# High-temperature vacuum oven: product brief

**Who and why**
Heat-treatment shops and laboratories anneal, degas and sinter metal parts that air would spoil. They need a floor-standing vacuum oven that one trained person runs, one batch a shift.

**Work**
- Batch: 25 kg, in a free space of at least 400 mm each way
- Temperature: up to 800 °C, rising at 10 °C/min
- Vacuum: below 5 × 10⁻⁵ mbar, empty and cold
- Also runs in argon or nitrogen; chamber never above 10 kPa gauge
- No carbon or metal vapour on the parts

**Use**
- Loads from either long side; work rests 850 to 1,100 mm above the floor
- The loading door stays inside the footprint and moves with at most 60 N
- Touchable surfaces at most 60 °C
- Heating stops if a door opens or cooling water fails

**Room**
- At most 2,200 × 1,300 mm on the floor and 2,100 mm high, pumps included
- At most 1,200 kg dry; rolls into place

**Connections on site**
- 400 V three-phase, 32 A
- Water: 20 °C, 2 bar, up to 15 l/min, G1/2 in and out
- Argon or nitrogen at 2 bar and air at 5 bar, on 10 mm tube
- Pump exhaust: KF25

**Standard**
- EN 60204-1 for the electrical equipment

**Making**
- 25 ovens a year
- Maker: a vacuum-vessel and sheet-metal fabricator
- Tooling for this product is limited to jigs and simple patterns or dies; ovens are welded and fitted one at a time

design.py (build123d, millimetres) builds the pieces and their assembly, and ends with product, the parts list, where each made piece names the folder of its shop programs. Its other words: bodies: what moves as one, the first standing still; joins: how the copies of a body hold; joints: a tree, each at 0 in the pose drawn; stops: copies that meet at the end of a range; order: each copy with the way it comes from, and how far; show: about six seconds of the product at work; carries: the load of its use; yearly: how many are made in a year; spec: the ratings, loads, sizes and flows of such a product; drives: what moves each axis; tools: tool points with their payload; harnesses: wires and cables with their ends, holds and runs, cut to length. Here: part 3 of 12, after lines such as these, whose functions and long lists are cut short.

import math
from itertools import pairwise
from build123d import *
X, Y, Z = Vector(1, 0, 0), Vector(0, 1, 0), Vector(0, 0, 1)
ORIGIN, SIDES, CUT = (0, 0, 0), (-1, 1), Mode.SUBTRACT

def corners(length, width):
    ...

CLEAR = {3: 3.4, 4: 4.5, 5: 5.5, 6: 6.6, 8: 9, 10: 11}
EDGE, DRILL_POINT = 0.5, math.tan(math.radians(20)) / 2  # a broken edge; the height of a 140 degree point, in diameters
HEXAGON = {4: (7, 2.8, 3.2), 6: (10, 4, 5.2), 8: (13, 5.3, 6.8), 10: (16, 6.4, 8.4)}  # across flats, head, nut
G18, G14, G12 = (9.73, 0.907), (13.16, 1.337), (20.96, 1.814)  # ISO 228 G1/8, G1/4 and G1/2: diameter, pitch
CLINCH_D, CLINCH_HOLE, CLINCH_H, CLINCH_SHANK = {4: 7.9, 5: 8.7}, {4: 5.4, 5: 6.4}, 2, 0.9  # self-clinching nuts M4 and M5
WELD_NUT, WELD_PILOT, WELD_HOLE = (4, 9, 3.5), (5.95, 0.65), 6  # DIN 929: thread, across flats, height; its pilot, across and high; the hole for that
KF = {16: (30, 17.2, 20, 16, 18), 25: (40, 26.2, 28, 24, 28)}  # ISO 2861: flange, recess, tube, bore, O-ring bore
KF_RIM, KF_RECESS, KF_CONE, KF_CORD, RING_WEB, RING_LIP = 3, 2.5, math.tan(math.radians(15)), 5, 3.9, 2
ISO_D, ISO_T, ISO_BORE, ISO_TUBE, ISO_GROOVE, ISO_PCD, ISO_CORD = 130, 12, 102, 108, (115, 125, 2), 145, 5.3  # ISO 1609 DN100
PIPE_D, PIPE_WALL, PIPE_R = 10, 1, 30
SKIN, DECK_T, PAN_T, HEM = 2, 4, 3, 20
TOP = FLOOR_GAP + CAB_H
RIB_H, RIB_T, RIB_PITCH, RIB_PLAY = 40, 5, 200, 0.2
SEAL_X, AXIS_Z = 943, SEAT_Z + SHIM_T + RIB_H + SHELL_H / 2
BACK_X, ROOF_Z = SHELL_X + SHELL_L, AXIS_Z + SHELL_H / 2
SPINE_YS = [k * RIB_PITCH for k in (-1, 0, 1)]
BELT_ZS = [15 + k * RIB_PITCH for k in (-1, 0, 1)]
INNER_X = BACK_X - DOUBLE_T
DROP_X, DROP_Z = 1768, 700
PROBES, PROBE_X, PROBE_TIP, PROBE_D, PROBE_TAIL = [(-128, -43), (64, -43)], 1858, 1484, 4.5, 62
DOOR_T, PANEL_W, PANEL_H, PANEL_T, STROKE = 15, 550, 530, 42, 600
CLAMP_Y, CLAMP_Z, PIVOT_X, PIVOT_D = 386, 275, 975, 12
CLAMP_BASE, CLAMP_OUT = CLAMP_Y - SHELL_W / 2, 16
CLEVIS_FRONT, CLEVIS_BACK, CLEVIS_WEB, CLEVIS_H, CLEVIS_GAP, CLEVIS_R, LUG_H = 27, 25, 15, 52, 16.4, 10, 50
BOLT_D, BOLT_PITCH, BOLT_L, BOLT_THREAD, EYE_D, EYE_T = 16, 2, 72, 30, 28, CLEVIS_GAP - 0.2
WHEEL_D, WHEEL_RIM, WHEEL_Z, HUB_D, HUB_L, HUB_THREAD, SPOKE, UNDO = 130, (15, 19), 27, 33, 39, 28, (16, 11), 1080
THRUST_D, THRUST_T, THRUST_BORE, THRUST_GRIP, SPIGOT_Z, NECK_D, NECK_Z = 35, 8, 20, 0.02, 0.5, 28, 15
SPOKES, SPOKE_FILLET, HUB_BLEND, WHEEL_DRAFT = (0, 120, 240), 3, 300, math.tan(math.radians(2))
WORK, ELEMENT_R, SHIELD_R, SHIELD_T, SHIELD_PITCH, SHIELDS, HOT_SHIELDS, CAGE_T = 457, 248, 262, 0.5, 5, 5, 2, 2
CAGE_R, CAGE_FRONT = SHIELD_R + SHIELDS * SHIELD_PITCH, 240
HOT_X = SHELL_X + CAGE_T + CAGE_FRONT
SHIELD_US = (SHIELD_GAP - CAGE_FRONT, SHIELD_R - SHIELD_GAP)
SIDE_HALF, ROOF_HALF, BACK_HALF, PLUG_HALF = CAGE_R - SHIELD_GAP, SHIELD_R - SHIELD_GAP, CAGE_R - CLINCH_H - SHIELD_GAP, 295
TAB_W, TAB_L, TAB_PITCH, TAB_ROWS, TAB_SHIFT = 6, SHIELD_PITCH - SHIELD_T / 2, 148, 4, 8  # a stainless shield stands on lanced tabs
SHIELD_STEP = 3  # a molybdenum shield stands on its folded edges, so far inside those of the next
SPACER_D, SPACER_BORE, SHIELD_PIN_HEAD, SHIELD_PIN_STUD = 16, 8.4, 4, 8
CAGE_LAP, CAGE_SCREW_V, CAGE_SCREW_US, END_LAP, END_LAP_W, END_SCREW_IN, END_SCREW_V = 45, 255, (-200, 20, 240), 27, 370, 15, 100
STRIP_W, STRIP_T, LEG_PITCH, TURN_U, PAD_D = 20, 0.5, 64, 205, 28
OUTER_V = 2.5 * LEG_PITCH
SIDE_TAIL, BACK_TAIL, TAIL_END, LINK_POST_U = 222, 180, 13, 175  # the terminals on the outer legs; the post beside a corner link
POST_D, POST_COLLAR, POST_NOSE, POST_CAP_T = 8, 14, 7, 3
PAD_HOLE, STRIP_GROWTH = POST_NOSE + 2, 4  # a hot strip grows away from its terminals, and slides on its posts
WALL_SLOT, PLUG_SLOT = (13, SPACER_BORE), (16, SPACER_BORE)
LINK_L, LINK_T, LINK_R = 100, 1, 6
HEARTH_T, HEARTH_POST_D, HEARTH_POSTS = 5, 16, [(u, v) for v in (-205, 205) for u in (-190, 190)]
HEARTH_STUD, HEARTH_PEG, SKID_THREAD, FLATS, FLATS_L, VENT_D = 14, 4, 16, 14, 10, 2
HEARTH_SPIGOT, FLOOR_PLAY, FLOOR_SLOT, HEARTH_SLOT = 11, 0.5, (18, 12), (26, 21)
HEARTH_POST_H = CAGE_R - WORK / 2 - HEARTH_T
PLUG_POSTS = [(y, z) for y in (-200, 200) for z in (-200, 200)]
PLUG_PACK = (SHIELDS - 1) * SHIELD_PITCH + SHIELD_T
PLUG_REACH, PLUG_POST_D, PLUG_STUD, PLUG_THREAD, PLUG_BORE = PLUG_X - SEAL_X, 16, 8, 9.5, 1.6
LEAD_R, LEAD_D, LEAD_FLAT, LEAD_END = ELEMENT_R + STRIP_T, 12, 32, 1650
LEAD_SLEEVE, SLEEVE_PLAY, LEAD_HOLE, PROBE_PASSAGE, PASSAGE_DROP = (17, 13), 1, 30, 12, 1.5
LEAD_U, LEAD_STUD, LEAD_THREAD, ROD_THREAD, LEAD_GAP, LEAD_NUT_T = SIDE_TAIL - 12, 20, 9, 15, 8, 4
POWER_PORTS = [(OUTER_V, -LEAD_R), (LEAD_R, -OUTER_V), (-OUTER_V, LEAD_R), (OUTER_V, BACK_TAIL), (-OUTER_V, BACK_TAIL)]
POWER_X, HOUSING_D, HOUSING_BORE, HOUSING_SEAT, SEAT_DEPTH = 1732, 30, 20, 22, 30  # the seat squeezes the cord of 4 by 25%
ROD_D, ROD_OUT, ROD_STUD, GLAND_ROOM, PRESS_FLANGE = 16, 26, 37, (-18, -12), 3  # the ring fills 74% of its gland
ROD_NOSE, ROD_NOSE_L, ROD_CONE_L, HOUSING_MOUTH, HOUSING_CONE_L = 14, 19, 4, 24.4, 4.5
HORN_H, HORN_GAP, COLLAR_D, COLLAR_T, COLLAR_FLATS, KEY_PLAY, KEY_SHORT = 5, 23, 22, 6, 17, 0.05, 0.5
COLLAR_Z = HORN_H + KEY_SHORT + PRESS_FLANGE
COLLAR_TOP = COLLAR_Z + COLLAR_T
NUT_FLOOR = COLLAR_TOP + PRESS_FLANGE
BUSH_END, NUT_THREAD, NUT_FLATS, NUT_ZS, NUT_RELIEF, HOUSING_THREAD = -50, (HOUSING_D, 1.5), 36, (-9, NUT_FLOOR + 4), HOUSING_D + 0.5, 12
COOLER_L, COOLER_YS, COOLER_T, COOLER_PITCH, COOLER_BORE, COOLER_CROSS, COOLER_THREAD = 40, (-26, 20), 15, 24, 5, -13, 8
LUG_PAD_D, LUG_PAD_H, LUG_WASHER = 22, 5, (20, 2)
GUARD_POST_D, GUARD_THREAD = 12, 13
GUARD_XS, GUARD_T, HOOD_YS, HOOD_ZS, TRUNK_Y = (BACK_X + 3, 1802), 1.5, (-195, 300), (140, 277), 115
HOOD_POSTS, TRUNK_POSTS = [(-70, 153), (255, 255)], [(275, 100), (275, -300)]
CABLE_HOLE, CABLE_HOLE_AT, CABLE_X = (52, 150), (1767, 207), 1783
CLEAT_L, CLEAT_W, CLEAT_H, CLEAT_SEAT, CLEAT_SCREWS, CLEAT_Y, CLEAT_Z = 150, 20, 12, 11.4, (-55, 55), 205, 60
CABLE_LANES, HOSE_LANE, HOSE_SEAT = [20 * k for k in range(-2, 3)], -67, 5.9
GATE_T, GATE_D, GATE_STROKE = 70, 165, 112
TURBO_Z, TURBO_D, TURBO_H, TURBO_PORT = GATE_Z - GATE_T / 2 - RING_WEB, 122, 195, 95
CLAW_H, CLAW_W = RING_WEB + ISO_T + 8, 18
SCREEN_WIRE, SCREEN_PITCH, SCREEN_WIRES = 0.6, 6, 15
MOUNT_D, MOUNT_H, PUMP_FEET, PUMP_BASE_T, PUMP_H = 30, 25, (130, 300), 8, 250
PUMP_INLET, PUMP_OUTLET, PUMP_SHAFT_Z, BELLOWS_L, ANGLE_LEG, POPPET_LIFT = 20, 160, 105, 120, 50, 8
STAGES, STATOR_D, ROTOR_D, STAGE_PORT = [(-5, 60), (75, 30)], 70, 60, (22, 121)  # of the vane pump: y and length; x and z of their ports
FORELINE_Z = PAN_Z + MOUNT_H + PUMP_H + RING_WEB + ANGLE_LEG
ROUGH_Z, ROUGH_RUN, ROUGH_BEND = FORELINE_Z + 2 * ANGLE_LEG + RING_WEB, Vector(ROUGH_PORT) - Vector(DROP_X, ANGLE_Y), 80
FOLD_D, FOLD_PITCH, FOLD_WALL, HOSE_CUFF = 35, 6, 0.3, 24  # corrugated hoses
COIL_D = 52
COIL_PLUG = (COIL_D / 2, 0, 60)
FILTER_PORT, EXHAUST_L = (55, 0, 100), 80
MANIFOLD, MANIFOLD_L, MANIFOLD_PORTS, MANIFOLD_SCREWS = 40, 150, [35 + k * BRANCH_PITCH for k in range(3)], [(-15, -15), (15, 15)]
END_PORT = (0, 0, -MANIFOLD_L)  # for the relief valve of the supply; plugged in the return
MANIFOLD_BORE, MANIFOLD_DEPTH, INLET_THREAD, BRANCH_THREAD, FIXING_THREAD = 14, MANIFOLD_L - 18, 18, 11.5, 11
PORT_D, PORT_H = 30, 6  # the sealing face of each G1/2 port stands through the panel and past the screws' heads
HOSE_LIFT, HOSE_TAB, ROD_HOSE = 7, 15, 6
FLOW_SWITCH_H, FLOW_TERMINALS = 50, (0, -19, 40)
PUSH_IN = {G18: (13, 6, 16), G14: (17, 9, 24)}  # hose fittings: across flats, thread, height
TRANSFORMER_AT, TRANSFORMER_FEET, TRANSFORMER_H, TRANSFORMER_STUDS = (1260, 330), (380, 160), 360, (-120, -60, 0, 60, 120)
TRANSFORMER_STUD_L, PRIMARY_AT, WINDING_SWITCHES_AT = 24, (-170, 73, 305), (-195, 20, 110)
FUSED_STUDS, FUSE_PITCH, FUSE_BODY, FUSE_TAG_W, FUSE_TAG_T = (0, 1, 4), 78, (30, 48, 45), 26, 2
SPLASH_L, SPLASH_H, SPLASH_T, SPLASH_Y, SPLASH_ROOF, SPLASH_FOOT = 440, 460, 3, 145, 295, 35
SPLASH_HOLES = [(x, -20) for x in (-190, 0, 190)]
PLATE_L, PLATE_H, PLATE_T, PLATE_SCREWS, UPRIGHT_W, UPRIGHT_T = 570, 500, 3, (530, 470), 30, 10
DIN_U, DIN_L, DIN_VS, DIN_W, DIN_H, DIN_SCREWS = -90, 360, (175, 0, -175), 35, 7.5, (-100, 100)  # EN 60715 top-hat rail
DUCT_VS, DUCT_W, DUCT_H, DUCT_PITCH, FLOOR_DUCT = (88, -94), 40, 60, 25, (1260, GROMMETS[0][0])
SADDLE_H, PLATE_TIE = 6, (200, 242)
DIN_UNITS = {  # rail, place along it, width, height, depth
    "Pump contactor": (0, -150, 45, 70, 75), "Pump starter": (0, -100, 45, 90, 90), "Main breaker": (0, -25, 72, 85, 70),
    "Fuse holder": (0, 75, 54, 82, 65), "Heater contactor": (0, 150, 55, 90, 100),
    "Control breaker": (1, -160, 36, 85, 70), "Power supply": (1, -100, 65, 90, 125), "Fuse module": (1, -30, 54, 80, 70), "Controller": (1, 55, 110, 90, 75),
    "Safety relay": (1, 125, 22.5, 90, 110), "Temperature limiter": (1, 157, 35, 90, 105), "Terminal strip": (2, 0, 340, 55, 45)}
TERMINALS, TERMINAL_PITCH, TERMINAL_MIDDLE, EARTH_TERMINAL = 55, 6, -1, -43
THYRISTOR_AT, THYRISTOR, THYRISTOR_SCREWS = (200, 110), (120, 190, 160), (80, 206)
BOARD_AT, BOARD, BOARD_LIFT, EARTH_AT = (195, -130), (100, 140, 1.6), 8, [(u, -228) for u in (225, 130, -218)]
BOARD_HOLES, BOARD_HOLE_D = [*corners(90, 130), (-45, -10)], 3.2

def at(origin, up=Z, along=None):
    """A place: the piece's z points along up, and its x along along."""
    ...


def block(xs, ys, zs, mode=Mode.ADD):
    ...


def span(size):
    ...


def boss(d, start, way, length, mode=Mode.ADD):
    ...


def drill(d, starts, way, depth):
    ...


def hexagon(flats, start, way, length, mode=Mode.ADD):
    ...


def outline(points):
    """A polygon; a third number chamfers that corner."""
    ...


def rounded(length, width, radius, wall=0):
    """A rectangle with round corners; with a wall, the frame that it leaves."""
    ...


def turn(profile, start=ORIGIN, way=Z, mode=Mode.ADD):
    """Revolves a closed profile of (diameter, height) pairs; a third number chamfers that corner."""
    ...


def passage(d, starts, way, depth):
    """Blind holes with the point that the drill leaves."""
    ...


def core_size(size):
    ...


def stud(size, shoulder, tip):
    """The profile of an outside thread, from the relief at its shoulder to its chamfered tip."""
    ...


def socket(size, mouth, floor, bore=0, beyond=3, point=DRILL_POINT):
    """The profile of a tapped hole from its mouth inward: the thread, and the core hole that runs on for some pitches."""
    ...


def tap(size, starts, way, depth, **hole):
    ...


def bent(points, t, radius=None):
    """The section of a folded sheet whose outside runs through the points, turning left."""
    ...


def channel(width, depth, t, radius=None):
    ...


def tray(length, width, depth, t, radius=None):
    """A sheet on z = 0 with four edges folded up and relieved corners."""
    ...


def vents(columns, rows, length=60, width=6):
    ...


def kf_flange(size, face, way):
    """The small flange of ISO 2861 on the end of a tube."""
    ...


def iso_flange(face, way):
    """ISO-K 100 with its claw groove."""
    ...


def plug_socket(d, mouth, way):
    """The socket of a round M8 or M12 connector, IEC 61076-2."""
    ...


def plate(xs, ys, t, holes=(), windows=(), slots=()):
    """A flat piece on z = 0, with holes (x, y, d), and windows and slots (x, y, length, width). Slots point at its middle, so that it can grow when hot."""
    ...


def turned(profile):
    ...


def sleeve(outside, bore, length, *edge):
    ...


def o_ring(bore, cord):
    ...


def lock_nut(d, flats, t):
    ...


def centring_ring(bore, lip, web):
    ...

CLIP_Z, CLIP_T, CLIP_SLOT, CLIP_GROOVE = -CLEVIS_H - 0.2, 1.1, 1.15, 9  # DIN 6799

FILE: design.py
def make_pivot_clip():
    with BuildPart() as piece:
        boss(18.5, ORIGIN, Z, CLIP_T)
        drill(CLIP_GROOVE, [ORIGIN], Z, CLIP_T)
        block((0, 10), span(7.6), (0, CLIP_T), CUT)
    return piece.part


def swing_bolt_blank():
    with BuildPart() as piece:
        Sphere(EYE_D / 2, rotation=(0, 90, 0))
        turn([(0, 0), (BOLT_D, 0), (BOLT_D, BOLT_L, 1.5), (0, BOLT_L)], ORIGIN, -X)
    return piece.part


def make_swing_bolt():
    with BuildPart() as piece:
        add(swing_bolt_blank())
        Box(3 * BOLT_L, 2 * EYE_D, EYE_T, mode=Mode.INTERSECT)
        drill(PIVOT_D, [(0, 0, EYE_D / 2)], -Z, EYE_D)
    return piece.part


def make_door_lug():
    with BuildPart() as piece:
        with BuildSketch() as face:
            with Locations((0, -CLAMP_BASE)):
                Rectangle(LUG_H, CLAMP_BASE + CLAMP_OUT, align=(Align.CENTER, Align.MIN))
            fillet(face.vertices().group_by(Axis.Y)[-1], 8)
            with Locations((0, LUG_H / 2 - BOLT_D / 2)):
                SlotOverall(LUG_H, BOLT_D + 2, rotation=90, mode=CUT)
        extrude(amount=DOOR_T)
    return piece.part


def wheel_casting(foot, crown):
    """An oval rim on three oval spokes, and a hub that is drafted both ways from their middle."""
    rim_r = (WHEEL_D - WHEEL_RIM[0]) / 2
    with BuildPart() as piece:
        with BuildSketch(Plane.YZ) as section:
            Polygon((0, foot), *((HUB_D / 2 - abs(z - WHEEL_Z) * WHEEL_DRAFT, z) for z in (foot, WHEEL_Z, crown)), (0, crown), align=None)
            fillet(section.vertices().sort_by(Axis.X)[-1], HUB_BLEND)
            with Locations((rim_r, WHEEL_Z)):
                Ellipse(WHEEL_RIM[0] / 2, WHEEL_RIM[1] / 2)
        revolve(axis=Axis.Z)
        for angle in SPOKES:
            with BuildSketch(Plane((0, 0, WHEEL_Z), x_dir=Y.rotate(Axis.Z, angle), z_dir=X.rotate(Axis.Z, angle))):
                Ellipse(SPOKE[0] / 2, SPOKE[1] / 2)
            extrude(amount=rim_r)
        fillet(piece.edges().filter_by(GeomType.BSPLINE), SPOKE_FILLET)
    return piece.part


def make_handwheel():
    with BuildPart() as piece:
        add(wheel_casting(SPIGOT_Z, HUB_L))
        spigot = THRUST_BORE + THRUST_GRIP
        turn([(spigot - 2 * EDGE, SPIGOT_Z), (spigot, SPIGOT_Z + EDGE), (spigot, THRUST_T), (NECK_D, THRUST_T), (NECK_D, NECK_Z), (HUB_D, NECK_Z),
            (HUB_D, SPIGOT_Z)], mode=CUT)
        tap(BOLT_D, [ORIGIN], Z, HUB_THREAD, beyond=2)
    return piece.part


def make_thrust_bearing():
    return sleeve(THRUST_D, THRUST_BORE, THRUST_T, EDGE)


# ================================================================ hot zone
# Where an element is held, and the shields behind it: at its turns and half way along its outer legs.
# The 200 of strip from there to a lead stay free, and bend by the 3.5 that the hot cage grows, with 35 MPa.
TURN_POSTS = [(TURN_U if k % 2 else -TURN_U, k * LEG_PITCH) for k in range(-2, 3)]
WALL_POSTS = [*TURN_POSTS, *((0, s * OUTER_V) for s in SIDES)]
# On roof and floor the strip lies flat, so every leg has a post in its middle: 6 MPa and 0.4 of sag when hot
ROOF_POSTS = [*TURN_POSTS, *((0, k * LEG_PITCH - OUTER_V) for k in range(6)), (LINK_POST_U, OUTER_V)]


def element(tail, posts):
    """A flat serpentine of six legs: 0.1 ohm when hot, 2.4 kW at 16 V."""
    straight, radius = TURN_U - LEG_PITCH / 2, LEG_PITCH / 2
    with BuildPart() as piece:
        with BuildSketch():
            with Locations(*[(straight if k % 2 else -straight, k * LEG_PITCH) for k in range(-2, 3)]):
                Circle(radius + STRIP_W / 2)
                Circle(radius - STRIP_W / 2, mode=CUT)
            Rectangle(2 * straight, WORK, mode=CUT)
            with GridLocations(0, LEG_PITCH, 1, 6):
                Rectangle(2 * straight, STRIP_W)
            with Locations(*[(0, s * OUTER_V) for s in SIDES]):
                Rectangle(tail + TAIL_END, STRIP_W, align=(Align.MIN, Align.CENTER))
            with Locations(*[(u + STRIP_GROWTH / 2, v) for u, v in posts]):
                SlotCenterToCenter(STRIP_GROWTH, PAD_D)
                SlotCenterToCenter(STRIP_GROWTH, PAD_HOLE, mode=CUT)
            with Locations(*[(tail, s * OUTER_V) for s in SIDES]):
                Circle(CLEAR[4] / 2, mode=CUT)
        extrude(amount=STRIP_T)
    return piece.part


def make_roof_element():
    return element(SIDE_TAIL, ROOF_POSTS)


def make_side_element():
    return element(SIDE_TAIL, WALL_POSTS)


def make_back_element():
    return element(BACK_TAIL, WALL_POSTS)


def make_element_link():
    with BuildPart() as piece:
        extrude(Plane.YZ * bent([(0, -LINK_L), (0, 0), (-LINK_L, 0)], LINK_T, LINK_R), STRIP_W / 2, both=True)
        drill(CLEAR[4], [(0, 0, OUTER_V - ELEMENT_R)], -Y, LINK_T)
        drill(CLEAR[4], [(0, OUTER_V - ELEMENT_R, 0)], -Z, LINK_T)
    return piece.part


NOSE_R = ELEMENT_R - 0.3  # the strip floats under its cap


def make_element_post():
    collar, seat, nose = CAGE_R - SHIELD_R, CAGE_R - LEAD_R, CAGE_R - NOSE_R
    return turned([(CLEAR[4], 0), (POST_D, 0), (POST_D, collar), (POST_COLLAR, collar), (POST_COLLAR, seat), (POST_NOSE, seat), (POST_NOSE, nose), (CLEAR[4], nose)])


def make_element_cap():
    return sleeve(POST_COLLAR, CLEAR[4], POST_CAP_T)


BACK_PASSAGES = [(z - PASSAGE_DROP, -y, d) for ports, d in ((POWER_PORTS, LEAD_HOLE), (PROBES, PROBE_PASSAGE)) for y, z in ports]
PIN_HOLE = (0, 0, SPACER_BORE)
ROOF_SLOTS, SIDE_SLOTS = ([(*p, *WALL_SLOT) for p in posts] for posts in (ROOF_POSTS, WALL_POSTS))
SHIELD_PACKS = {  # edges in u and v, holes and slots. The roof's shields serve the floor too; in the roof the slots for the hearth posts vent the hot zone
    "Roof": (SHIELD_US, span(2 * ROOF_HALF), [PIN_HOLE], [*ROOF_SLOTS, *((*p, *HEARTH_SLOT) for p in HEARTH_POSTS)]),
    "Side": (SHIELD_US, span(2 * SIDE_HALF), [PIN_HOLE], SIDE_SLOTS),
    "Back": (span(2 * BACK_HALF), span(2 * BACK_HALF), [PIN_HOLE, *BACK_PASSAGES], SIDE_SLOTS),
    "Door": (span(2 * PLUG_HALF), span(2 * PLUG_HALF), [], [(*p, *PLUG_SLOT) for p in PLUG_POSTS])}


def shield_tabs(offset):
    """In every other shield the tabs are offset, so that they stand on whole metal and no ray passes two openings."""
    rows = [(k - (TAB_ROWS - 1) / 2) * TAB_PITCH for k in range(TAB_ROWS)]
    return [(u, v + (-TAB_SHIFT if offset else TAB_SHIFT)) for u in rows for v in rows]


def make_shield(pack, offset=False):
    us, vs, holes, slots = SHIELD_PACKS[pack]
    with BuildPart() as piece:
        add(plate(us, vs, SHIELD_T, holes, [(*p, TAB_W, TAB_L) for p in shield_tabs(offset)], slots))
        with Locations(*[(u, v - TAB_L / 2) for u, v in shield_tabs(offset)]):
            Box(TAB_W, SHIELD_T, SHIELD_PITCH, align=(Align.CENTER, Align.CENTER, Align.MIN))
    return piece.part


def make_hot_shield(pack, layer):
    us, vs, holes, slots = SHIELD_PACKS[pack]
    length, width = (b - a - 2 * SHIELD_STEP * (HOT_SHIELDS - layer) for a, b in (us, vs))
    with BuildPart() as pan:
        tray(length, width, SHIELD_PITCH, SHIELD_T, 2 * SHIELD_T)
    with BuildPart() as piece:
        add(Pos(sum(us) / 2, 0) * pan.part)
        add(plate(us, vs, SHIELD_PITCH, holes, slots=slots), mode=Mode.INTERSECT)
    return piece.part


def make_shield_spacer():
    return sleeve(SPACER_D, SPACER_BORE, SHIELD_PITCH - SHIELD_T)


CAGE_SCREWS = [*((u, s * CAGE_SCREW_V) for s in SIDES for u in CAGE_SCREW_US),
               *((u, s * END_SCREW_V) for u in (CAGE_R - END_SCREW_IN, END_SCREW_IN - CAGE_FRONT) for s in SIDES)]


def cage_nuts(posts):
    """Nuts are welded behind the posts and the shield pin."""
    return [*posts, (0, 0)]


def make_weld_nut(nut=WELD_NUT, pilot=WELD_PILOT):
    with BuildPart() as piece:
        add(lock_nut(*nut))
        boss(pilot[0], ORIGIN, -Z, pilot[1])
        drill(nut[0], [ORIGIN], -Z, pilot[1])
    return piece.part


def make_cage_roof():
    holes = [*((*p, WELD_HOLE) for p in cage_nuts(ROOF_POSTS)), *((*p, CLINCH_HOLE[4]) for p in CAGE_SCREWS)]
    notches = [(u, 0, 2 * CAGE_T, END_LAP_W + 4) for u in (-CAGE_FRONT, CAGE_R)]
    return plate((-CAGE_FRONT, CAGE_R), span(2 * (CAGE_R - CAGE_T)), CAGE_T, holes, notches, [(*p, *FLOOR_SLOT) for p in HEARTH_POSTS])


def make_cage_side():
    with BuildPart() as piece:
        half = CAGE_R + 2 * CAGE_T
        section = bent([(half, CAGE_T - CAGE_LAP), (half, CAGE_T), (-half, CAGE_T), (-half, CAGE_T - CAGE_LAP)], CAGE_T)
        extrude(Plane.YZ.offset(-CAGE_FRONT) * section, CAGE_FRONT + CAGE_R, dir=X)
        drill(WELD_HOLE, [(*p, 0) for p in cage_nuts(WALL_POSTS)], Z, CAGE_T)
        drill(CLEAR[4], [(u, -half, CAGE_SCREW_V - CAGE_R) for u in CAGE_SCREW_US], Y, 2 * half)
    return piece.part


def cage_end():
    half = CAGE_R + 2 * CAGE_T
    extrude(Plane.XZ * bent([(half, CAGE_T - END_LAP), (half, CAGE_T), (-half, CAGE_T), (-half, CAGE_T - END_LAP)], CAGE_T), END_LAP_W / 2, both=True)
    block(span(2 * (CAGE_R - CAGE_T)), span(2 * (CAGE_R + CAGE_T)), (0, CAGE_T))
    drill(CLEAR[4], [(-half, s * END_SCREW_V, -END_SCREW_IN) for s in SIDES], X, 2 * half)


def make_cage_back():
    with BuildPart() as piece:
        cage_end()
        drill(WELD_HOLE, [(*p, 0) for p in cage_nuts(WALL_POSTS)], Z, CAGE_T)
        for u, v, d in BACK_PASSAGES:
            drill(d, [(u, v, 0)], Z, CAGE_T)
    return piece.part


def make_cage_front():
    with BuildPart() as piece:
        cage_end()
        extrude(rounded(2 * SHIELD_R, 2 * SHIELD_R, 5), CAGE_T, mode=CUT)
    return piece.part


def spanner_flats(d, shoulder):
    for s in SIDES:
        block((s * FLATS / 2, s * d), span(d), (shoulder - FLATS_L, shoulder), CUT)


HEARTH_POST_END, PLUG_POST_END = stud(8, -CAGE_T, -HEARTH_STUD), stud(6, 0, -PLUG_STUD)
PLUG_TOP = PLUG_REACH + PLUG_PACK
PLUG_VENTS = [(0, 0, 2 * VENT_D), (0, 0, PLUG_TOP - PLUG_THREAD - VENT_D / 2)]  # for the door's blind hole, and for the post's own


def make_hearth_post():
    top = HEARTH_POST_H + HEARTH_PEG
    with BuildPart() as piece:
        turn([(0, top), (POST_D, top, EDGE), (POST_D, HEARTH_POST_H), (HEARTH_POST_D, HEARTH_POST_H), (HEARTH_POST_D, FLOOR_PLAY), (HEARTH_SPIGOT, FLOOR_PLAY),
              (HEARTH_SPIGOT, -CAGE_T), *HEARTH_POST_END, (0, -HEARTH_STUD)])
        spanner_flats(HEARTH_POST_D, HEARTH_POST_H)
    return piece.part


SHIELD_PIN_END, SHIELD_PIN_L = stud(4, 0, -SHIELD_PIN_STUD), CAGE_R - SHIELD_R


def make_shield_pin():
    """Carries the middle of a pack, from where its shields grow outward."""
    top = SHIELD_PIN_L + SHIELD_PIN_HEAD
    with BuildPart() as piece:
        turn([(0, top), (SPACER_D, top, EDGE), (SPACER_D, SHIELD_PIN_L), (POST_D, SHIELD_PIN_L), (POST_D, 0), *SHIELD_PIN_END, (0, -SHIELD_PIN_STUD)])
        spanner_flats(SPACER_D, top)
    return piece.part


def make_hearth_plate():
    return plate(span(WORK), span(WORK), HEARTH_T, slots=[(*p, *WALL_SLOT) for p in HEARTH_POSTS])


def plug_post_blank():
    return turned([(0, -PLUG_STUD), *PLUG_POST_END[::-1], (PLUG_POST_D, 0), (PLUG_POST_D, PLUG_REACH), (POST_D, PLUG_REACH), (POST_D, PLUG_TOP),
                   *socket(4, PLUG_TOP, PLUG_TOP - PLUG_THREAD)])


def make_plug_post():
    with BuildPart() as piece:
        add(plug_post_blank())
        spanner_flats(PLUG_POST_D, PLUG_REACH)
        drill(PLUG_BORE, [(0, 0, -PLUG_STUD)], Z, PLUG_STUD + 3 * VENT_D)
        drill(VENT_D, PLUG_VENTS, X, PLUG_POST_D)
    return piece.part


def make_plug_washer():
    return sleeve(PLUG_POST_D, CLEAR[4], LINK_T)

# ================================================================ power feedthroughs: z outward from the face of the housing
def power_housing_blank():
    inner = INNER_X - POWER_X
    return turned([(HOUSING_BORE, inner), (HOUSING_D, inner), (HOUSING_D, HORN_H, 1), (HOUSING_MOUTH, HORN_H), (HOUSING_MOUTH, 0), (HOUSING_SEAT, -HOUSING_CONE_L),
                   (HOUSING_SEAT, -SEAT_DEPTH), (HOUSING_BORE, -SEAT_DEPTH)])


def make_power_housing():
    with BuildPart() as piece:
        add(power_housing_blank())
        block(span(2 * HOUSING_D), span(HORN_GAP), (0, HORN_H), CUT)
    return piece.part


BUSH_BORE, BUSH_D, INSULATOR_D = ROD_D + 0.1, HOUSING_SEAT - 0.1, core_size(NUT_THREAD) - 1


def make_centring_bush():
    nose = HOUSING_BORE - 0.2
    return turned([(BUSH_BORE, BUSH_END), (nose, BUSH_END, EDGE), (nose, -SEAT_DEPTH), (BUSH_D, -SEAT_DEPTH), (BUSH_D, GLAND_ROOM[0]), (BUSH_BORE, GLAND_ROOM[0])])


def make_rod_seal():
    return o_ring(ROD_D, 4)


def pressure_ring_blank():
    top = COLLAR_TOP - KEY_SHORT
    return turned([(BUSH_BORE, GLAND_ROOM[1]), (BUSH_D, GLAND_ROOM[1]), (BUSH_D, 0), (INSULATOR_D, 0), (INSULATOR_D, top), (BUSH_BORE, top)])


def make_pressure_ring():
    with BuildPart() as piece:
        add(pressure_ring_blank())
        for s in SIDES:
            block(span(HOUSING_D), (s * (HORN_GAP - KEY_PLAY) / 2, s * HOUSING_D), (0, HORN_H + KEY_SHORT), CUT)
        block(span(COLLAR_FLATS + KEY_PLAY), span(HOUSING_D), (COLLAR_Z, COLLAR_TOP), CUT)
    return piece.part


def make_collar_ring():
    nose = HOUSING_BORE + 0.4
    return turned([(BUSH_BORE, COLLAR_TOP), (INSULATOR_D, COLLAR_TOP), (INSULATOR_D, NUT_FLOOR), (nose, NUT_FLOOR), (nose, ROD_OUT - 1), (BUSH_BORE, ROD_OUT - 1)])


def make_coupling_nut():
    mouth, back = NUT_ZS
    with BuildPart() as piece:
        turn([(HOUSING_D, mouth), (NUT_FLATS - 1, mouth), (NUT_FLATS + 6, mouth + 2), (NUT_FLATS + 6, back - 2), (NUT_FLATS - 1, back), (HOUSING_BORE + 1, back),
              (HOUSING_BORE + 1, NUT_FLOOR), (NUT_RELIEF, NUT_FLOOR), (NUT_RELIEF, COLLAR_TOP), (HOUSING_D, COLLAR_TOP)])
        hexagon(NUT_FLATS, (0, 0, mouth), Z, back - mouth, Mode.INTERSECT)
    return piece.part


ROD_END, ROD_TERMINAL = LEAD_END + LEAD_GAP - POWER_X, stud(10, ROD_OUT, ROD_OUT + ROD_STUD)
ROD_VENT, LEAD_VENT = (0, 0, ROD_END + ROD_THREAD + VENT_D), (0, 0, LEAD_THREAD + VENT_D / 2)


def make_power_rod():
    with BuildPart() as piece:
        turn([*socket(8, ROD_END, ROD_END + ROD_THREAD)[::-1], (ROD_NOSE, ROD_END, EDGE), (ROD_NOSE, ROD_END + ROD_NOSE_L),
              (ROD_D, ROD_END + ROD_NOSE_L + ROD_CONE_L), (ROD_D, COLLAR_Z), (COLLAR_D, COLLAR_Z), (COLLAR_D, COLLAR_TOP),
              (ROD_D, COLLAR_TOP), (ROD_D, ROD_OUT - 2), (ROD_D - 1, ROD_OUT), *ROD_TERMINAL, (0, ROD_OUT + ROD_STUD)])
        for s in SIDES:
            block((s * COLLAR_FLATS / 2, s * COLLAR_D), span(COLLAR_D), (COLLAR_Z, COLLAR_TOP), CUT)
        drill(VENT_D, [ROD_VENT], X, ROD_D)
    return piece.part


def make_lug_nut():
    (flats, _, height), (d, t) = HEXAGON[10], LUG_WASHER
    with BuildPart() as piece:
        turn([(0, 0), (d, 0), (d, 0.7 * t), (flats - 1, t), (0, t)])  # its spring washer, pressed flat
        hexagon(flats, (0, 0, t), Z, height)
        drill(10, [ORIGIN], Z, t + height)
    return piece.part


COOLER_PORTS, COOLER_PLUG = [(COOLER_L / 2, y, COOLER_T / 2) for y in span(COOLER_PITCH)], (COOLER_CROSS, COOLER_YS[0], COOLER_T / 2)
COOLER_DEPTHS = (COOLER_L / 2 - COOLER_CROSS + 3, COOLER_PITCH / 2 - COOLER_YS[0] + 3)


def make_rod_cooler():
    """Screwed on the rod's stud, whose flanks pass heat and current; the nut that presses the cable's lug on its pad locks it.
    The water runs round the stud in a U; the cross hole is plugged."""
    with BuildPart() as piece:
        block(span(COOLER_L), COOLER_YS, (0, COOLER_T))
        boss(LUG_PAD_D, (0, 0, COOLER_T), Z, LUG_PAD_H)
        drill(10, [ORIGIN], Z, COOLER_T + LUG_PAD_H)
        passage(COOLER_BORE, COOLER_PORTS, -X, COOLER_DEPTHS[0])
        passage(COOLER_BORE, [COOLER_PLUG], Y, COOLER_DEPTHS[1])
        tap(G18, COOLER_PORTS, -X, COOLER_THREAD)
        drill(6, [COOLER_PLUG], Y, COOLER_THREAD)
    return piece.part


def lead(length):
    turn([(0, 0), (LEAD_D, 0, EDGE), (LEAD_D, length), *stud(8, length, length + LEAD_STUD), (0, length + LEAD_STUD)])


SIDE_LEAD_L, BACK_LEAD_L = LEAD_END - HOT_X - LEAD_U, LEAD_END - HOT_X - LEAD_R


def make_side_lead():
    with BuildPart() as piece:
        lead(SIDE_LEAD_L)
        block((-LEAD_D, 0), span(LEAD_D), (0, LEAD_FLAT), CUT)
        drill(4, [(0, 0, SIDE_TAIL - LEAD_U)], X, LEAD_D)
    return piece.part


def make_back_lead():
    with BuildPart() as piece:
        lead(BACK_LEAD_L)
        tap(4, [ORIGIN], Z, LEAD_THREAD)
        drill(VENT_D, [LEAD_VENT], X, LEAD_D)
    return piece.part


SLEEVE_X = POWER_X + ROD_END - LEAD_NUT_T


def lead_sleeve(element_edge):
    """Captive on its lead, between the element and the lock nut."""
    return sleeve(*LEAD_SLEEVE, SLEEVE_X - HOT_X - element_edge - SLEEVE_PLAY)


def make_side_sleeve():
    return lead_sleeve(SIDE_TAIL + TAIL_END)


def make_back_sleeve():
    return lead_sleeve(LEAD_R)


GUARD_DEPTH, GUARD_POST_L, CLEAT_POST_L = GUARD_XS[1] - GUARD_XS[0], GUARD_XS[1] - GUARD_T - BACK_X, CABLE_X - CLEAT_H - BACK_X
HOOD_Y, HOOD_Z, TRUNK_MID = sum(HOOD_YS) / 2, sum(HOOD_ZS) / 2, (TRUNK_Y + HOOD_YS[1]) / 2


def tapped_post(length):
    return turned([(0, 0), (GUARD_POST_D, 0), (GUARD_POST_D, length, EDGE), *socket(5, length, length - GUARD_THREAD)])


def make_guard_post():
    return tapped_post(GUARD_POST_L)


def make_cleat_post():
    return tapped_post(CLEAT_POST_L)


def cleat_blank():
    with BuildPart() as piece:
        block(span(CLEAT_L), span(CLEAT_W), (-CLEAT_H, 0))
        drill(CLEAT_SEAT, [(x, -CLEAT_W / 2, 0) for x in CABLE_LANES], Y, CLEAT_W)
    return piece.part


def make_cable_cleat():
    """One half. A pair shuts face to face, and so squeezes each heater cable by 0.2 and no more."""
    with BuildPart() as piece:
        add(cleat_blank())
        drill(HOSE_SEAT, [(HOSE_LANE, -CLEAT_W / 2, 0)], Y, CLEAT_W)
        drill(CLEAR[5], [(x, 0, 0) for x in CLEAT_SCREWS], -Z, CLEAT_H)
    return piece.part


RIB_NOTCH, NOTCH_ZS = RIB_T + 4, (GUARD_XS[1] - BACK_X - RIB_H - 2, GUARD_DEPTH)  # the guards' walls straddle the ribs, so that no finger gets in


def make_terminal_hood():
    length, height = HOOD_YS[1] - HOOD_YS[0], HOOD_ZS[1] - HOOD_ZS[0]
    with BuildPart() as piece:
        tray(length, height, GUARD_DEPTH, GUARD_T)
        block((-length / 2, HOOD_Y - TRUNK_Y), (-height / 2, 2.5 * GUARD_T - height / 2), (0, GUARD_DEPTH), CUT)  # opens into the trunk
        block([HOOD_Y - SPINE_YS[2] + y for y in span(RIB_NOTCH)], span(height), NOTCH_ZS, CUT)
        block(span(length), [BELT_ZS[2] - HOOD_Z + z for z in span(RIB_NOTCH)], NOTCH_ZS, CUT)
        drill(CLEAR[5], [(HOOD_Y - y, z - HOOD_Z, 0) for y, z in HOOD_POSTS], Z, GUARD_T)
    return piece.part


def make_cable_trunk():
    with BuildPart() as piece:
        extrude(Plane.XZ * channel(HOOD_YS[1] - TRUNK_Y, GUARD_DEPTH, GUARD_T), AXIS_Z + HOOD_ZS[0] - TOP, dir=Y)
        for belt in BELT_ZS[:2]:
            block(span(HOOD_YS[1] - TRUNK_Y), [AXIS_Z + belt - TOP + z for z in span(RIB_NOTCH)], NOTCH_ZS, CUT)
        drill(CLEAR[5], [(TRUNK_MID - y, AXIS_Z + z - TOP, 0) for y, z in TRUNK_POSTS], Z, GUARD_T)
    return piece.part


def make_deck_grommet():
    length, width = CABLE_HOLE
    with BuildPart() as piece:
        extrude(Pos(0, 0, 2) * rounded(length + 4, width + 4, 17, 5), -DECK_T - 4)
        extrude(rounded(length + 8, width + 8, 19, 4), -DECK_T, mode=CUT)
    return piece.part


# ================================================================ pump set
CLAWS = 8  # one in every hole of the flange, to hold the pump if its rotor seizes
CLAW_SEATS = [Rot(0, 0, 360 * (k + 0.5) / CLAWS) * Pos(ISO_PCD / 2, 0) for k in range(CLAWS)]
TURBO_WATER = [(-80, -60, z) for z in (-175, -110)]  # inlet and outlet of its cooling plate


def make_gate_valve():
    with BuildPart() as piece:
        boss(GATE_D, (0, 0, -GATE_T / 2), Z, GATE_T)
        block(span(145), (0, 195), span(36))
        block(span(155), (195, 210), span(56))
        boss(64, (0, 210, 0), Y, 160)
        block((-62, -30), (300, 360), span(30))  # pilot valve
        plug_socket(8, (-50, 330, -15), -Z)
        drill(ISO_BORE, [(0, 0, GATE_T / 2)], -Z, GATE_T)
        extrude(Pos(0, GATE_STROKE / 2) * rounded(116.2, 116 + GATE_STROKE, 58), 6.05, both=True, mode=CUT)
        drill(14.1, [ORIGIN], Y, 350)
        for s in SIDES:
            drill(8, [seat.position + Z * s * GATE_T / 2 for seat in CLAW_SEATS], Z * -s, 14)
    return piece.part


def make_gate():
    with BuildPart() as piece:
        Cylinder(58, 12)
        boss(14, (0, 55, 0), Y, 175)
    return piece.part


def make_iso_ring():
    return centring_ring(ISO_BORE - 4, ISO_BORE - 0.3, ISO_BORE + 3)


def make_screen_ring():
    """Keeps splinters out of the turbo pump."""
    with BuildPart() as piece:
        with BuildSketch():
            with GridLocations(SCREEN_PITCH, 0, SCREEN_WIRES, 1):
                Rectangle(SCREEN_WIRE, ISO_BORE)
            with GridLocations(0, SCREEN_PITCH, 1, SCREEN_WIRES):
                Rectangle(ISO_BORE, SCREEN_WIRE)
            Circle(ISO_BORE / 2 - 1, mode=Mode.INTERSECT)
        extrude(amount=SCREEN_WIRE / 2, both=True)
        add(make_iso_ring())
    return piece.part


def make_iso_seal():
    return o_ring(ISO_BORE + 3, ISO_CORD)


def make_claw():
    toe, heel, back = (ISO_GROOVE[0] - ISO_PCD) / 2 + 1, (ISO_D - ISO_PCD) / 2 + 1, RING_WEB + ISO_T
    with BuildPart() as piece:
        side = [(heel, 0), (9, 0), (9, CLAW_H), (toe, CLAW_H), (toe, back - ISO_GROOVE[2]), (toe + 3, back - ISO_GROOVE[2]), (toe + 3, back + 0.5), (heel, back + 0.5)]
        extrude(Plane.XZ * outline(side), CLAW_W / 2, both=True)
        drill(CLEAR[8], [ORIGIN], Z, CLAW_H)
    return piece.part


def make_turbo_pump():
    port = (0, TURBO_PORT, FORELINE_Z - TURBO_Z)
    with BuildPart() as piece:
        turn([(0, -1), (ISO_TUBE, -1), (ISO_TUBE, -62), (TURBO_D, -70), (TURBO_D, -TURBO_H), (0, -TURBO_H)])
        iso_flange(ORIGIN, Z)
        block((-105, -50), span(70), (-TURBO_H, -95))  # drive unit
        block((-100, -45), (-47, -35), (-TURBO_H, -95))  # cooling plate
        for mouth in TURBO_WATER:
            boss(ROD_HOSE + 6, mouth, Y, 15)
        drill(ROD_HOSE - 2, TURBO_WATER, Y, 21)
        drill(ROD_HOSE - 2, [Vector(TURBO_WATER[0]) + Y * 18], Z, TURBO_WATER[1][2] - TURBO_WATER[0][2])
        plug_socket(12, (-105, 0, -160), -X)
        plug_socket(8, (-105, 0, -120), -X)
        boss(KF[25][2], port, -Y, 50)
        drill(ISO_BORE, [ORIGIN], -Z, 155)
        drill(16.1, [ORIGIN], -Z, 185)
        drill(KF[25][3], [port], -Y, 60)
        kf_flange(25, port, Y)
    return piece.part


def make_turbo_rotor():
    with BuildPart() as piece:
        turn([(0, -14), (44, -14), (44, -115), (16, -115), (16, -185), (0, -185)])
        with Locations((0, 0, -22), (0, 0, -42)), PolarLocations(35, 12):
            Box(30, 10, 1.2, rotation=(35, 0, 0))
    return piece.part


def make_foreline_bellows():
    tube, bore = KF[25][2:4]
    with BuildPart() as piece:
        boss(tube, ORIGIN, Z, BELLOWS_L)
        for z in range(HOSE_CUFF, BELLOWS_L - HOSE_CUFF, FOLD_PITCH):
            boss(FOLD_D, (0, 0, z), Z, FOLD_PITCH / 2)
            drill(FOLD_D - 2 * FOLD_WALL, [(0, 0, z + FOLD_WALL)], Z, FOLD_PITCH / 2 - 2 * FOLD_WALL)
        drill(bore, [ORIGIN], Z, BELLOWS_L)
        drill(tube - 2 * FOLD_WALL, [(0, 0, HOSE_CUFF)], Z, BELLOWS_L - 2 * HOSE_CUFF)
        kf_flange(25, ORIGIN, -Z)
        kf_flange(25, (0, 0, BELLOWS_L), Z)
    return piece.part


def make_roughing_hose():
    """Leaves its valve along x and bends up to the chamber."""
    tube, bore = KF[25][2:4]
    run, rise = ROUGH_RUN.length - ANGLE_LEG - RING_WEB, DROP_Z - RING_WEB - ROUGH_Z
    bend, folds = Axis((run - ROUGH_BEND, 0, ROUGH_BEND), -Y), round(math.pi / 2 * ROUGH_BEND / FOLD_PITCH)
    with BuildPart() as piece:
        for inset, mode in ((0, Mode.ADD), (FOLD_WALL, CUT)):
            width = 45 / folds - 2 * math.degrees(inset / ROUGH_BEND)
            for d, start, angle in [(bore + 2 * FOLD_WALL, 0, 90), *((FOLD_D, 90 * (k + 0.5) / folds - width / 2, width) for k in range(folds))]:
                with BuildSketch(Plane.YZ.offset(run - ROUGH_BEND)) as section:
                    Circle(d / 2 - inset)
                revolve(section.sketch.rotate(bend, start), bend, angle, mode=mode)
        for face, way, cuff in ((ORIGIN, -X, run - ROUGH_BEND), ((run, 0, rise), Z, rise - ROUGH_BEND)):
            turn([(bore, 0), (tube, 0), (tube, -cuff), (bore, -cuff)], face, way)
            kf_flange(25, face, way)
    return piece.part


def poppet_valve(*sides):
    """The seat lies in the leg along -z; the side legs are open to the room over it."""
    with BuildPart() as piece:
        block(span(48), span(48), (-24, 30))
        boss(COIL_D, (0, 0, 30), Z, 62)
        plug_socket(8, COIL_PLUG, X)
        for way in (*sides, -Z):
            boss(KF[25][2], ORIGIN, way, ANGLE_LEG)
        for way in (*sides, -Z):
            drill(KF[25][3], [ORIGIN], way, ANGLE_LEG)
            kf_flange(25, way * ANGLE_LEG, way)
        drill(38, [(0, 0, -16)], Z, 36)
        drill(10.1, [ORIGIN], Z, 60 + POPPET_LIFT)
    return piece.part


def make_foreline_valve():
    return poppet_valve(-Y, Y)


def make_roughing_valve():
    return poppet_valve(-Y)


def make_poppet():
    return turned([(0, -16), (30, -16), (30, -11), (10, -11), (10, 60), (0, 60)])


def make_backing_pump():
    """The gas goes from the inlet through both stages in turn, and by the oil box to the outlet."""
    x, z = STAGE_PORT
    ports = [Vector(s * x, y + length / 2 + s * (length / 2 - 5), z) for y, length in STAGES for s in SIDES]
    ducts = [Vector(0, PUMP_INLET, PUMP_H - 65), *ports, Vector(x, PUMP_OUTLET, z)]
    with BuildPart() as piece:
        extrude(rounded(160, 340, 10), PUMP_BASE_T)
        extrude(Plane.XZ.offset(20) * (Pos(0, 108) * rounded(104, 204, 14)), 245, dir=Y)  # pump and oil box
        boss(140, (0, -20, PUMP_SHAFT_Z), -Y, 210)  # motor
        block((-100, -50), (-120, -40), (PUMP_SHAFT_Z - 40, PUMP_SHAFT_Z + 40))  # terminal box
        boss(30, (0, 225, 90), Y, 4)  # sight glass
        drill(128, [(0, -226, PUMP_SHAFT_Z)], Y, 30)
        extrude(at((0, -230, PUMP_SHAFT_Z), Y) * vents(1, 6, 80), 4, dir=Y, mode=CUT)
        drill(19.1, [(0, -200, PUMP_SHAFT_Z)], Y, 315)
        block(span(84), (125, 215), (20, 200), CUT)
        for y, length in STAGES:
            drill(STATOR_D + 0.1, [(0, y - 0.05, PUMP_SHAFT_Z - (STATOR_D - ROTOR_D) / 2)], Y, length + 0.1)
        for start, finish in zip(ducts[::2], ducts[1::2]):
            boss(10, start, (finish - start).normalized(), (finish - start).length, CUT)
        for y in (PUMP_INLET, PUMP_OUTLET):
            boss(KF[25][2], (0, y, PUMP_H), -Z, 45)
            drill(KF[25][3], [(0, y, PUMP_H)], -Z, 70)
            kf_flange(25, (0, y, PUMP_H), Z)
        drill(CLEAR[8], [(*p, 0) for p in corners(*PUMP_FEET)], Z, PUMP_BASE_T)
    return piece.part


def make_pump_shaft():
    with BuildPart() as piece:
        boss(19, (0, 0, -115), Z, 335)
        for y, length in STAGES:
            boss(ROTOR_D, (0, 0, -y), -Z, length)
        with Locations((0, 0, 211)), PolarLocations(32, 6):
            Box(52, 2, 18)
    return piece.part


def make_mist_filter():
    with BuildPart() as piece:
        turn([(0, 0), (KF[25][2], 0), (KF[25][2], 22), (76, 26), (76, 120), (0, 120)])
        boss(KF[25][2], FILTER_PORT, -X, FILTER_PORT[0])
        drill(KF[25][3], [ORIGIN], Z, 114)
        kf_flange(25, ORIGIN, -Z)
        kf_flange(25, FILTER_PORT, X)
        drill(20, [FILTER_PORT], -X, FILTER_PORT[0])
    return piece.part


def make_exhaust_pipe():
    with BuildPart() as piece:
        add(sleeve(*KF[25][2:4], -EXHAUST_L))
        kf_flange(25, ORIGIN, Z)
        kf_flange(25, (0, 0, -EXHAUST_L), -Z)
    return piece.part


def make_pump_mount():
    return turned([(0, -14), (8, -14), (8, 0), (MOUNT_D, 0), (MOUNT_D, MOUNT_H), (8, MOUNT_H), (8, MOUNT_H - 10), (0, MOUNT_H - 10)])


# ================================================================ cooling water
def make_water_manifold():
    with BuildPart() as piece:
        block(span(MANIFOLD), span(MANIFOLD), (-MANIFOLD_L, 0))
        boss(PORT_D, ORIGIN, Z, PORT_H)
        passage(MANIFOLD_BORE, [ORIGIN], -Z, MANIFOLD_DEPTH)
        tap(G12, [(0, 0, PORT_H)], -Z, INLET_THREAD)
        tap(G14, [(0, MANIFOLD / 2, -z) for z in MANIFOLD_PORTS], -Y, BRANCH_THREAD, beyond=5)
        tap(G14, [END_PORT], Z, BRANCH_THREAD, beyond=5)
        tap(5, [(*p, 0) for p in MANIFOLD_SCREWS], -Z, FIXING_THREAD)
    return piece.part


def make_branch_valve(hose_d=PIPE_D):
    with BuildPart() as piece:
        boss(G14[0], ORIGIN, -Z, 9)
        hexagon(20, ORIGIN, Z, 34)
        boss(hose_d + 7, ORIGIN, Z, 50)
        boss(12, (0, 0, 18), Y, 18)  # set with a screwdriver
        block(span(1.5), (15, 18), (12, 24), CUT)
        drill(hose_d - 2, [(0, 0, -9)], Z, 59)
    return piece.part


def make_hose_fitting(size=G14, hose_d=PIPE_D):
    flats, nipple, height = PUSH_IN[size]
    with BuildPart() as piece:
        boss(size[0], ORIGIN, -Z, nipple)
        hexagon(flats, ORIGIN, Z, 8)
        boss(hose_d + 6, ORIGIN, Z, height)
        drill(hose_d - 2, [(0, 0, -nipple)], Z, nipple + height)
    return piece.part


def make_hose_clip():
    with BuildPart() as piece:
        boss(2 * HOSE_LIFT - 0.4, (0, -6, HOSE_LIFT), Y, 12)
        block((0, HOSE_TAB + 7), span(12), (0, 1.6))
        drill(PIPE_D, [(0, -6, HOSE_LIFT)], Y, 12)
        drill(CLEAR[5], [(HOSE_TAB, 0, 0)], Z, 1.6)
    return piece.part


def make_flow_switch():
    """The water lifts a magnet piston, which closes a reed contact in the head."""
    with BuildPart() as piece:
        boss(G14[0], ORIGIN, -Z, 9)
        hexagon(22, ORIGIN, Z, FLOW_SWITCH_H)
        block(span(18), (-26, -5), (12, FLOW_TERMINALS[2]))
        drill(8, [(0, 0, -9)], Z, FLOW_SWITCH_H + 9)
        drill(G14[0], [(0, 0, FLOW_SWITCH_H)], -Z, BRANCH_THREAD)
    return piece.part


def make_port_plug():
    with BuildPart() as piece:
        boss(G14[0], ORIGIN, -Z, 9)
        hexagon(17, ORIGIN, Z, 6)
    return piece.part


def make_water_relief():
    with BuildPart() as piece:
        turn([(0, -9), (G14[0], -9), (G14[0], 10), (20, 10), (20, 44), (16, 48), (16, 62), (0, 62)])
        hexagon(20, ORIGIN, Z, 10)
        drill(7, [(0, 0, -9)], Z, 22)
        drill(8, [(0, 0, 62)], -Z, 22)
    return piece.part


# ================================================================ electrics
CABLE_STUDS = [Vector(x, 0, TRANSFORMER_H) for x in TRANSFORMER_STUDS]
WINDING_STUDS = [CABLE_STUDS[k] + Y * FUSE_PITCH for k in FUSED_STUDS]
LUG_SEATS = [foot + Z * FUSE_TAG_T * (k in FUSED_STUDS) for k, foot in enumerate(CABLE_STUDS)]


def make_transformer():
    with BuildPart() as piece:
        for s in SIDES:
            block(span(420), (s * 40, s * 100), (0, 5))
        block(span(360), span(90), (0, TRANSFORMER_H - 20))
        for x in (-122, 0, 122):
            extrude(Pos(x, 0, 70) * rounded(116, 170, 30), 200)
            with Locations(*[(x, s * 60, 170) for s in SIDES]), GridLocations(0, 18, 1, 2):
                Box(80, 8, 200, mode=CUT)  # air ducts between core, secondary and primary
        block(span(320), (-35, 100), (TRANSFORMER_H - 20, TRANSFORMER_H))  # terminal board
        for foot in CABLE_STUDS + WINDING_STUDS:
            boss(10, foot, Z, TRANSFORMER_STUD_L)
        for s in SIDES:
            block((s * 170, s * 176), span(44), (TRANSFORMER_H - 20, TRANSFORMER_H + 20))  # lifting lug
            drill(22, [(s * 170, 0, TRANSFORMER_H)], X * s, 6)
        block((PRIMARY_AT[0], -90), (45, 100), (285, 325))  # primary terminals
        block((WINDING_SWITCHES_AT[0], -180), (5, 35), (95, 125))  # terminals of the thermal switches
        drill(CLEAR[8], [(*p, 0) for p in corners(*TRANSFORMER_FEET)], Z, 5)
    return piece.part


def make_secondary_fuse():
    width, length, height = FUSE_BODY
    with BuildPart() as piece:
        extrude(rounded(FUSE_TAG_W, FUSE_PITCH + FUSE_TAG_W, 3), FUSE_TAG_T)
        extrude(Pos(0, 0, FUSE_TAG_T) * rounded(width, length, 3), height)
        drill(CLEAR[10], [(0, y, 0) for y in span(FUSE_PITCH)], Z, FUSE_TAG_T)
    return piece.part


def make_splash_guard():
    """A wall between the hoses and the transformer with its cable duct, and a roof over coils and terminals. Its ends stay open for the air."""
    t, top = SPLASH_T, SPLASH_H
    with BuildPart() as piece:
        with BuildSketch() as section:
            add(outline([(-SPLASH_FOOT, 0), (t, 0), (t, top - t), (SPLASH_ROOF, top - t), (SPLASH_ROOF, top), (0, top), (0, t), (-SPLASH_FOOT, t)]))
            for bend, radius in (((t, 0), 3 * t), ((0, t), 2 * t), ((0, top), 3 * t), ((t, top - t), 2 * t)):
                fillet(section.vertices().sort_by_distance(bend)[0], radius)
        extrude(Plane.YZ * section.sketch, SPLASH_L / 2, both=True)
        drill(CLEAR[5], [(*p, 0) for p in SPLASH_HOLES], Z, t)
    return piece.part


RAIL_AND_DUCT_SCREWS = [(DIN_U + u, v) for v in (*DIN_VS, *DUCT_VS) for u in DIN_SCREWS]
THYRISTOR_FEET = [(THYRISTOR_AT[0] + u, THYRISTOR_AT[1] + v) for u, v in corners(*THYRISTOR_SCREWS)]
GEAR_SCREWS = [*RAIL_AND_DUCT_SCREWS, *THYRISTOR_FEET, PLATE_TIE]
BOARD_FEET = [(BOARD_AT[0] + u, BOARD_AT[1] + v) for u, v in BOARD_HOLES]


def make_mounting_plate():
    holes = [*((*p, CLEAR[6]) for p in corners(*PLATE_SCREWS)), *((*p, CLINCH_HOLE[5]) for p in GEAR_SCREWS),
             *((*p, 3) for p in BOARD_FEET), *((*p, 6) for p in EARTH_AT)]
    return plate(span(PLATE_L), span(PLATE_H), PLATE_T, holes)


def make_din_rail():
    half = [(13.5, 0), (13.5, DIN_H - 1), (DIN_W / 2, DIN_H - 1), (DIN_W / 2, DIN_H), (12.5, DIN_H), (12.5, 1)]
    with BuildPart() as piece:
        extrude(Plane.YZ * outline(half + [(-y, z) for y, z in half[::-1]]), DIN_L / 2, both=True)
        drill(CLEAR[5], [(u, 0, 0) for u in DIN_SCREWS], Z, 1)
    return piece.part


def make_wire_duct():
    with BuildPart() as piece:
        block(span(DIN_L), span(DUCT_W), (0, DUCT_H))
        block(span(DIN_L), span(DUCT_W - 4), (1, DUCT_H), CUT)
        with Locations((0, 0, DUCT_H)), GridLocations(DUCT_PITCH, 0, 13, 1):
            Box(17, DUCT_W, 2 * DUCT_H - 24, mode=CUT)
        for s in SIDES:
            block(span(DIN_L), (s * (DUCT_W / 2 - 0.7), s * DUCT_W), (DUCT_H - 5, DUCT_H - 2), CUT)  # groove for the cover
        drill(CLEAR[5], [(u, 0, 0) for u in DIN_SCREWS], Z, 1)
    return piece.part


def make_duct_cover():
    side = DUCT_W / 2
    half = [(side, 0), (side, -2), (side - 0.6, -2), (side, -4.5), (side + 1.2, -4.5), (side + 1.2, 1.2)]
    with BuildPart() as piece:
        extrude(Plane.YZ * outline(half + [(-y, z) for y, z in half[::-1]]), DIN_L / 2, both=True)
    return piece.part


def make_tie_mount():
    with BuildPart() as piece:
        block(span(10), span(16), (0, SADDLE_H))
        block((0, HOSE_TAB + 7), span(12), (0, 1.6))
        block(span(10), span(9), (1.6, SADDLE_H - 1.6), CUT)
        drill(CLEAR[5], [(HOSE_TAB, 0, 0)], Z, 1.6)
    return piece.part


def din_case(name):
    """A case with a terminal shoulder above and below, which snaps over the rail's lips."""
    width, height, depth = DIN_UNITS[name][2:]
    lip = DIN_W / 2
    half = [(lip, 0), (lip, -1), (lip - 0.6, -1), (lip, -4), (lip + 1.5, -4), (lip + 1.5, 0), (height / 2, 0), (height / 2, 0.7 * depth), (22, 0.7 * depth), (22, depth)]
    extrude(Plane.YZ * outline(half + [(-y, z) for y, z in half[::-1]]), width / 2, both=True)


def make_din_unit(name):
    width, height, depth = DIN_UNITS[name][2:]
    poles = max(int(width // 15), 1)
    with BuildPart() as piece:
        din_case(name)
        drill(6, [((k + 0.5) * width / poles - width / 2, s * (height / 4 + 11), 0.7 * depth) for k in range(poles) for s in SIDES], -Z, 4)
    return piece.part


def make_terminal_strip():
    """Spring terminals with a lever slot at each side, and two bridges that share out 0 V and the sensors' 24 V."""
    depth = DIN_UNITS["Terminal strip"][4]
    with BuildPart() as piece:
        din_case("Terminal strip")
        with Locations((TERMINAL_MIDDLE, 0, depth)):
            with GridLocations(TERMINAL_PITCH, 32, TERMINALS, 2):
                Box(3.5, 4, 12, mode=CUT)
            with GridLocations(0, 8, 1, 2):
                Box((TERMINALS - 2) * TERMINAL_PITCH, 3, 4)
    return piece.part
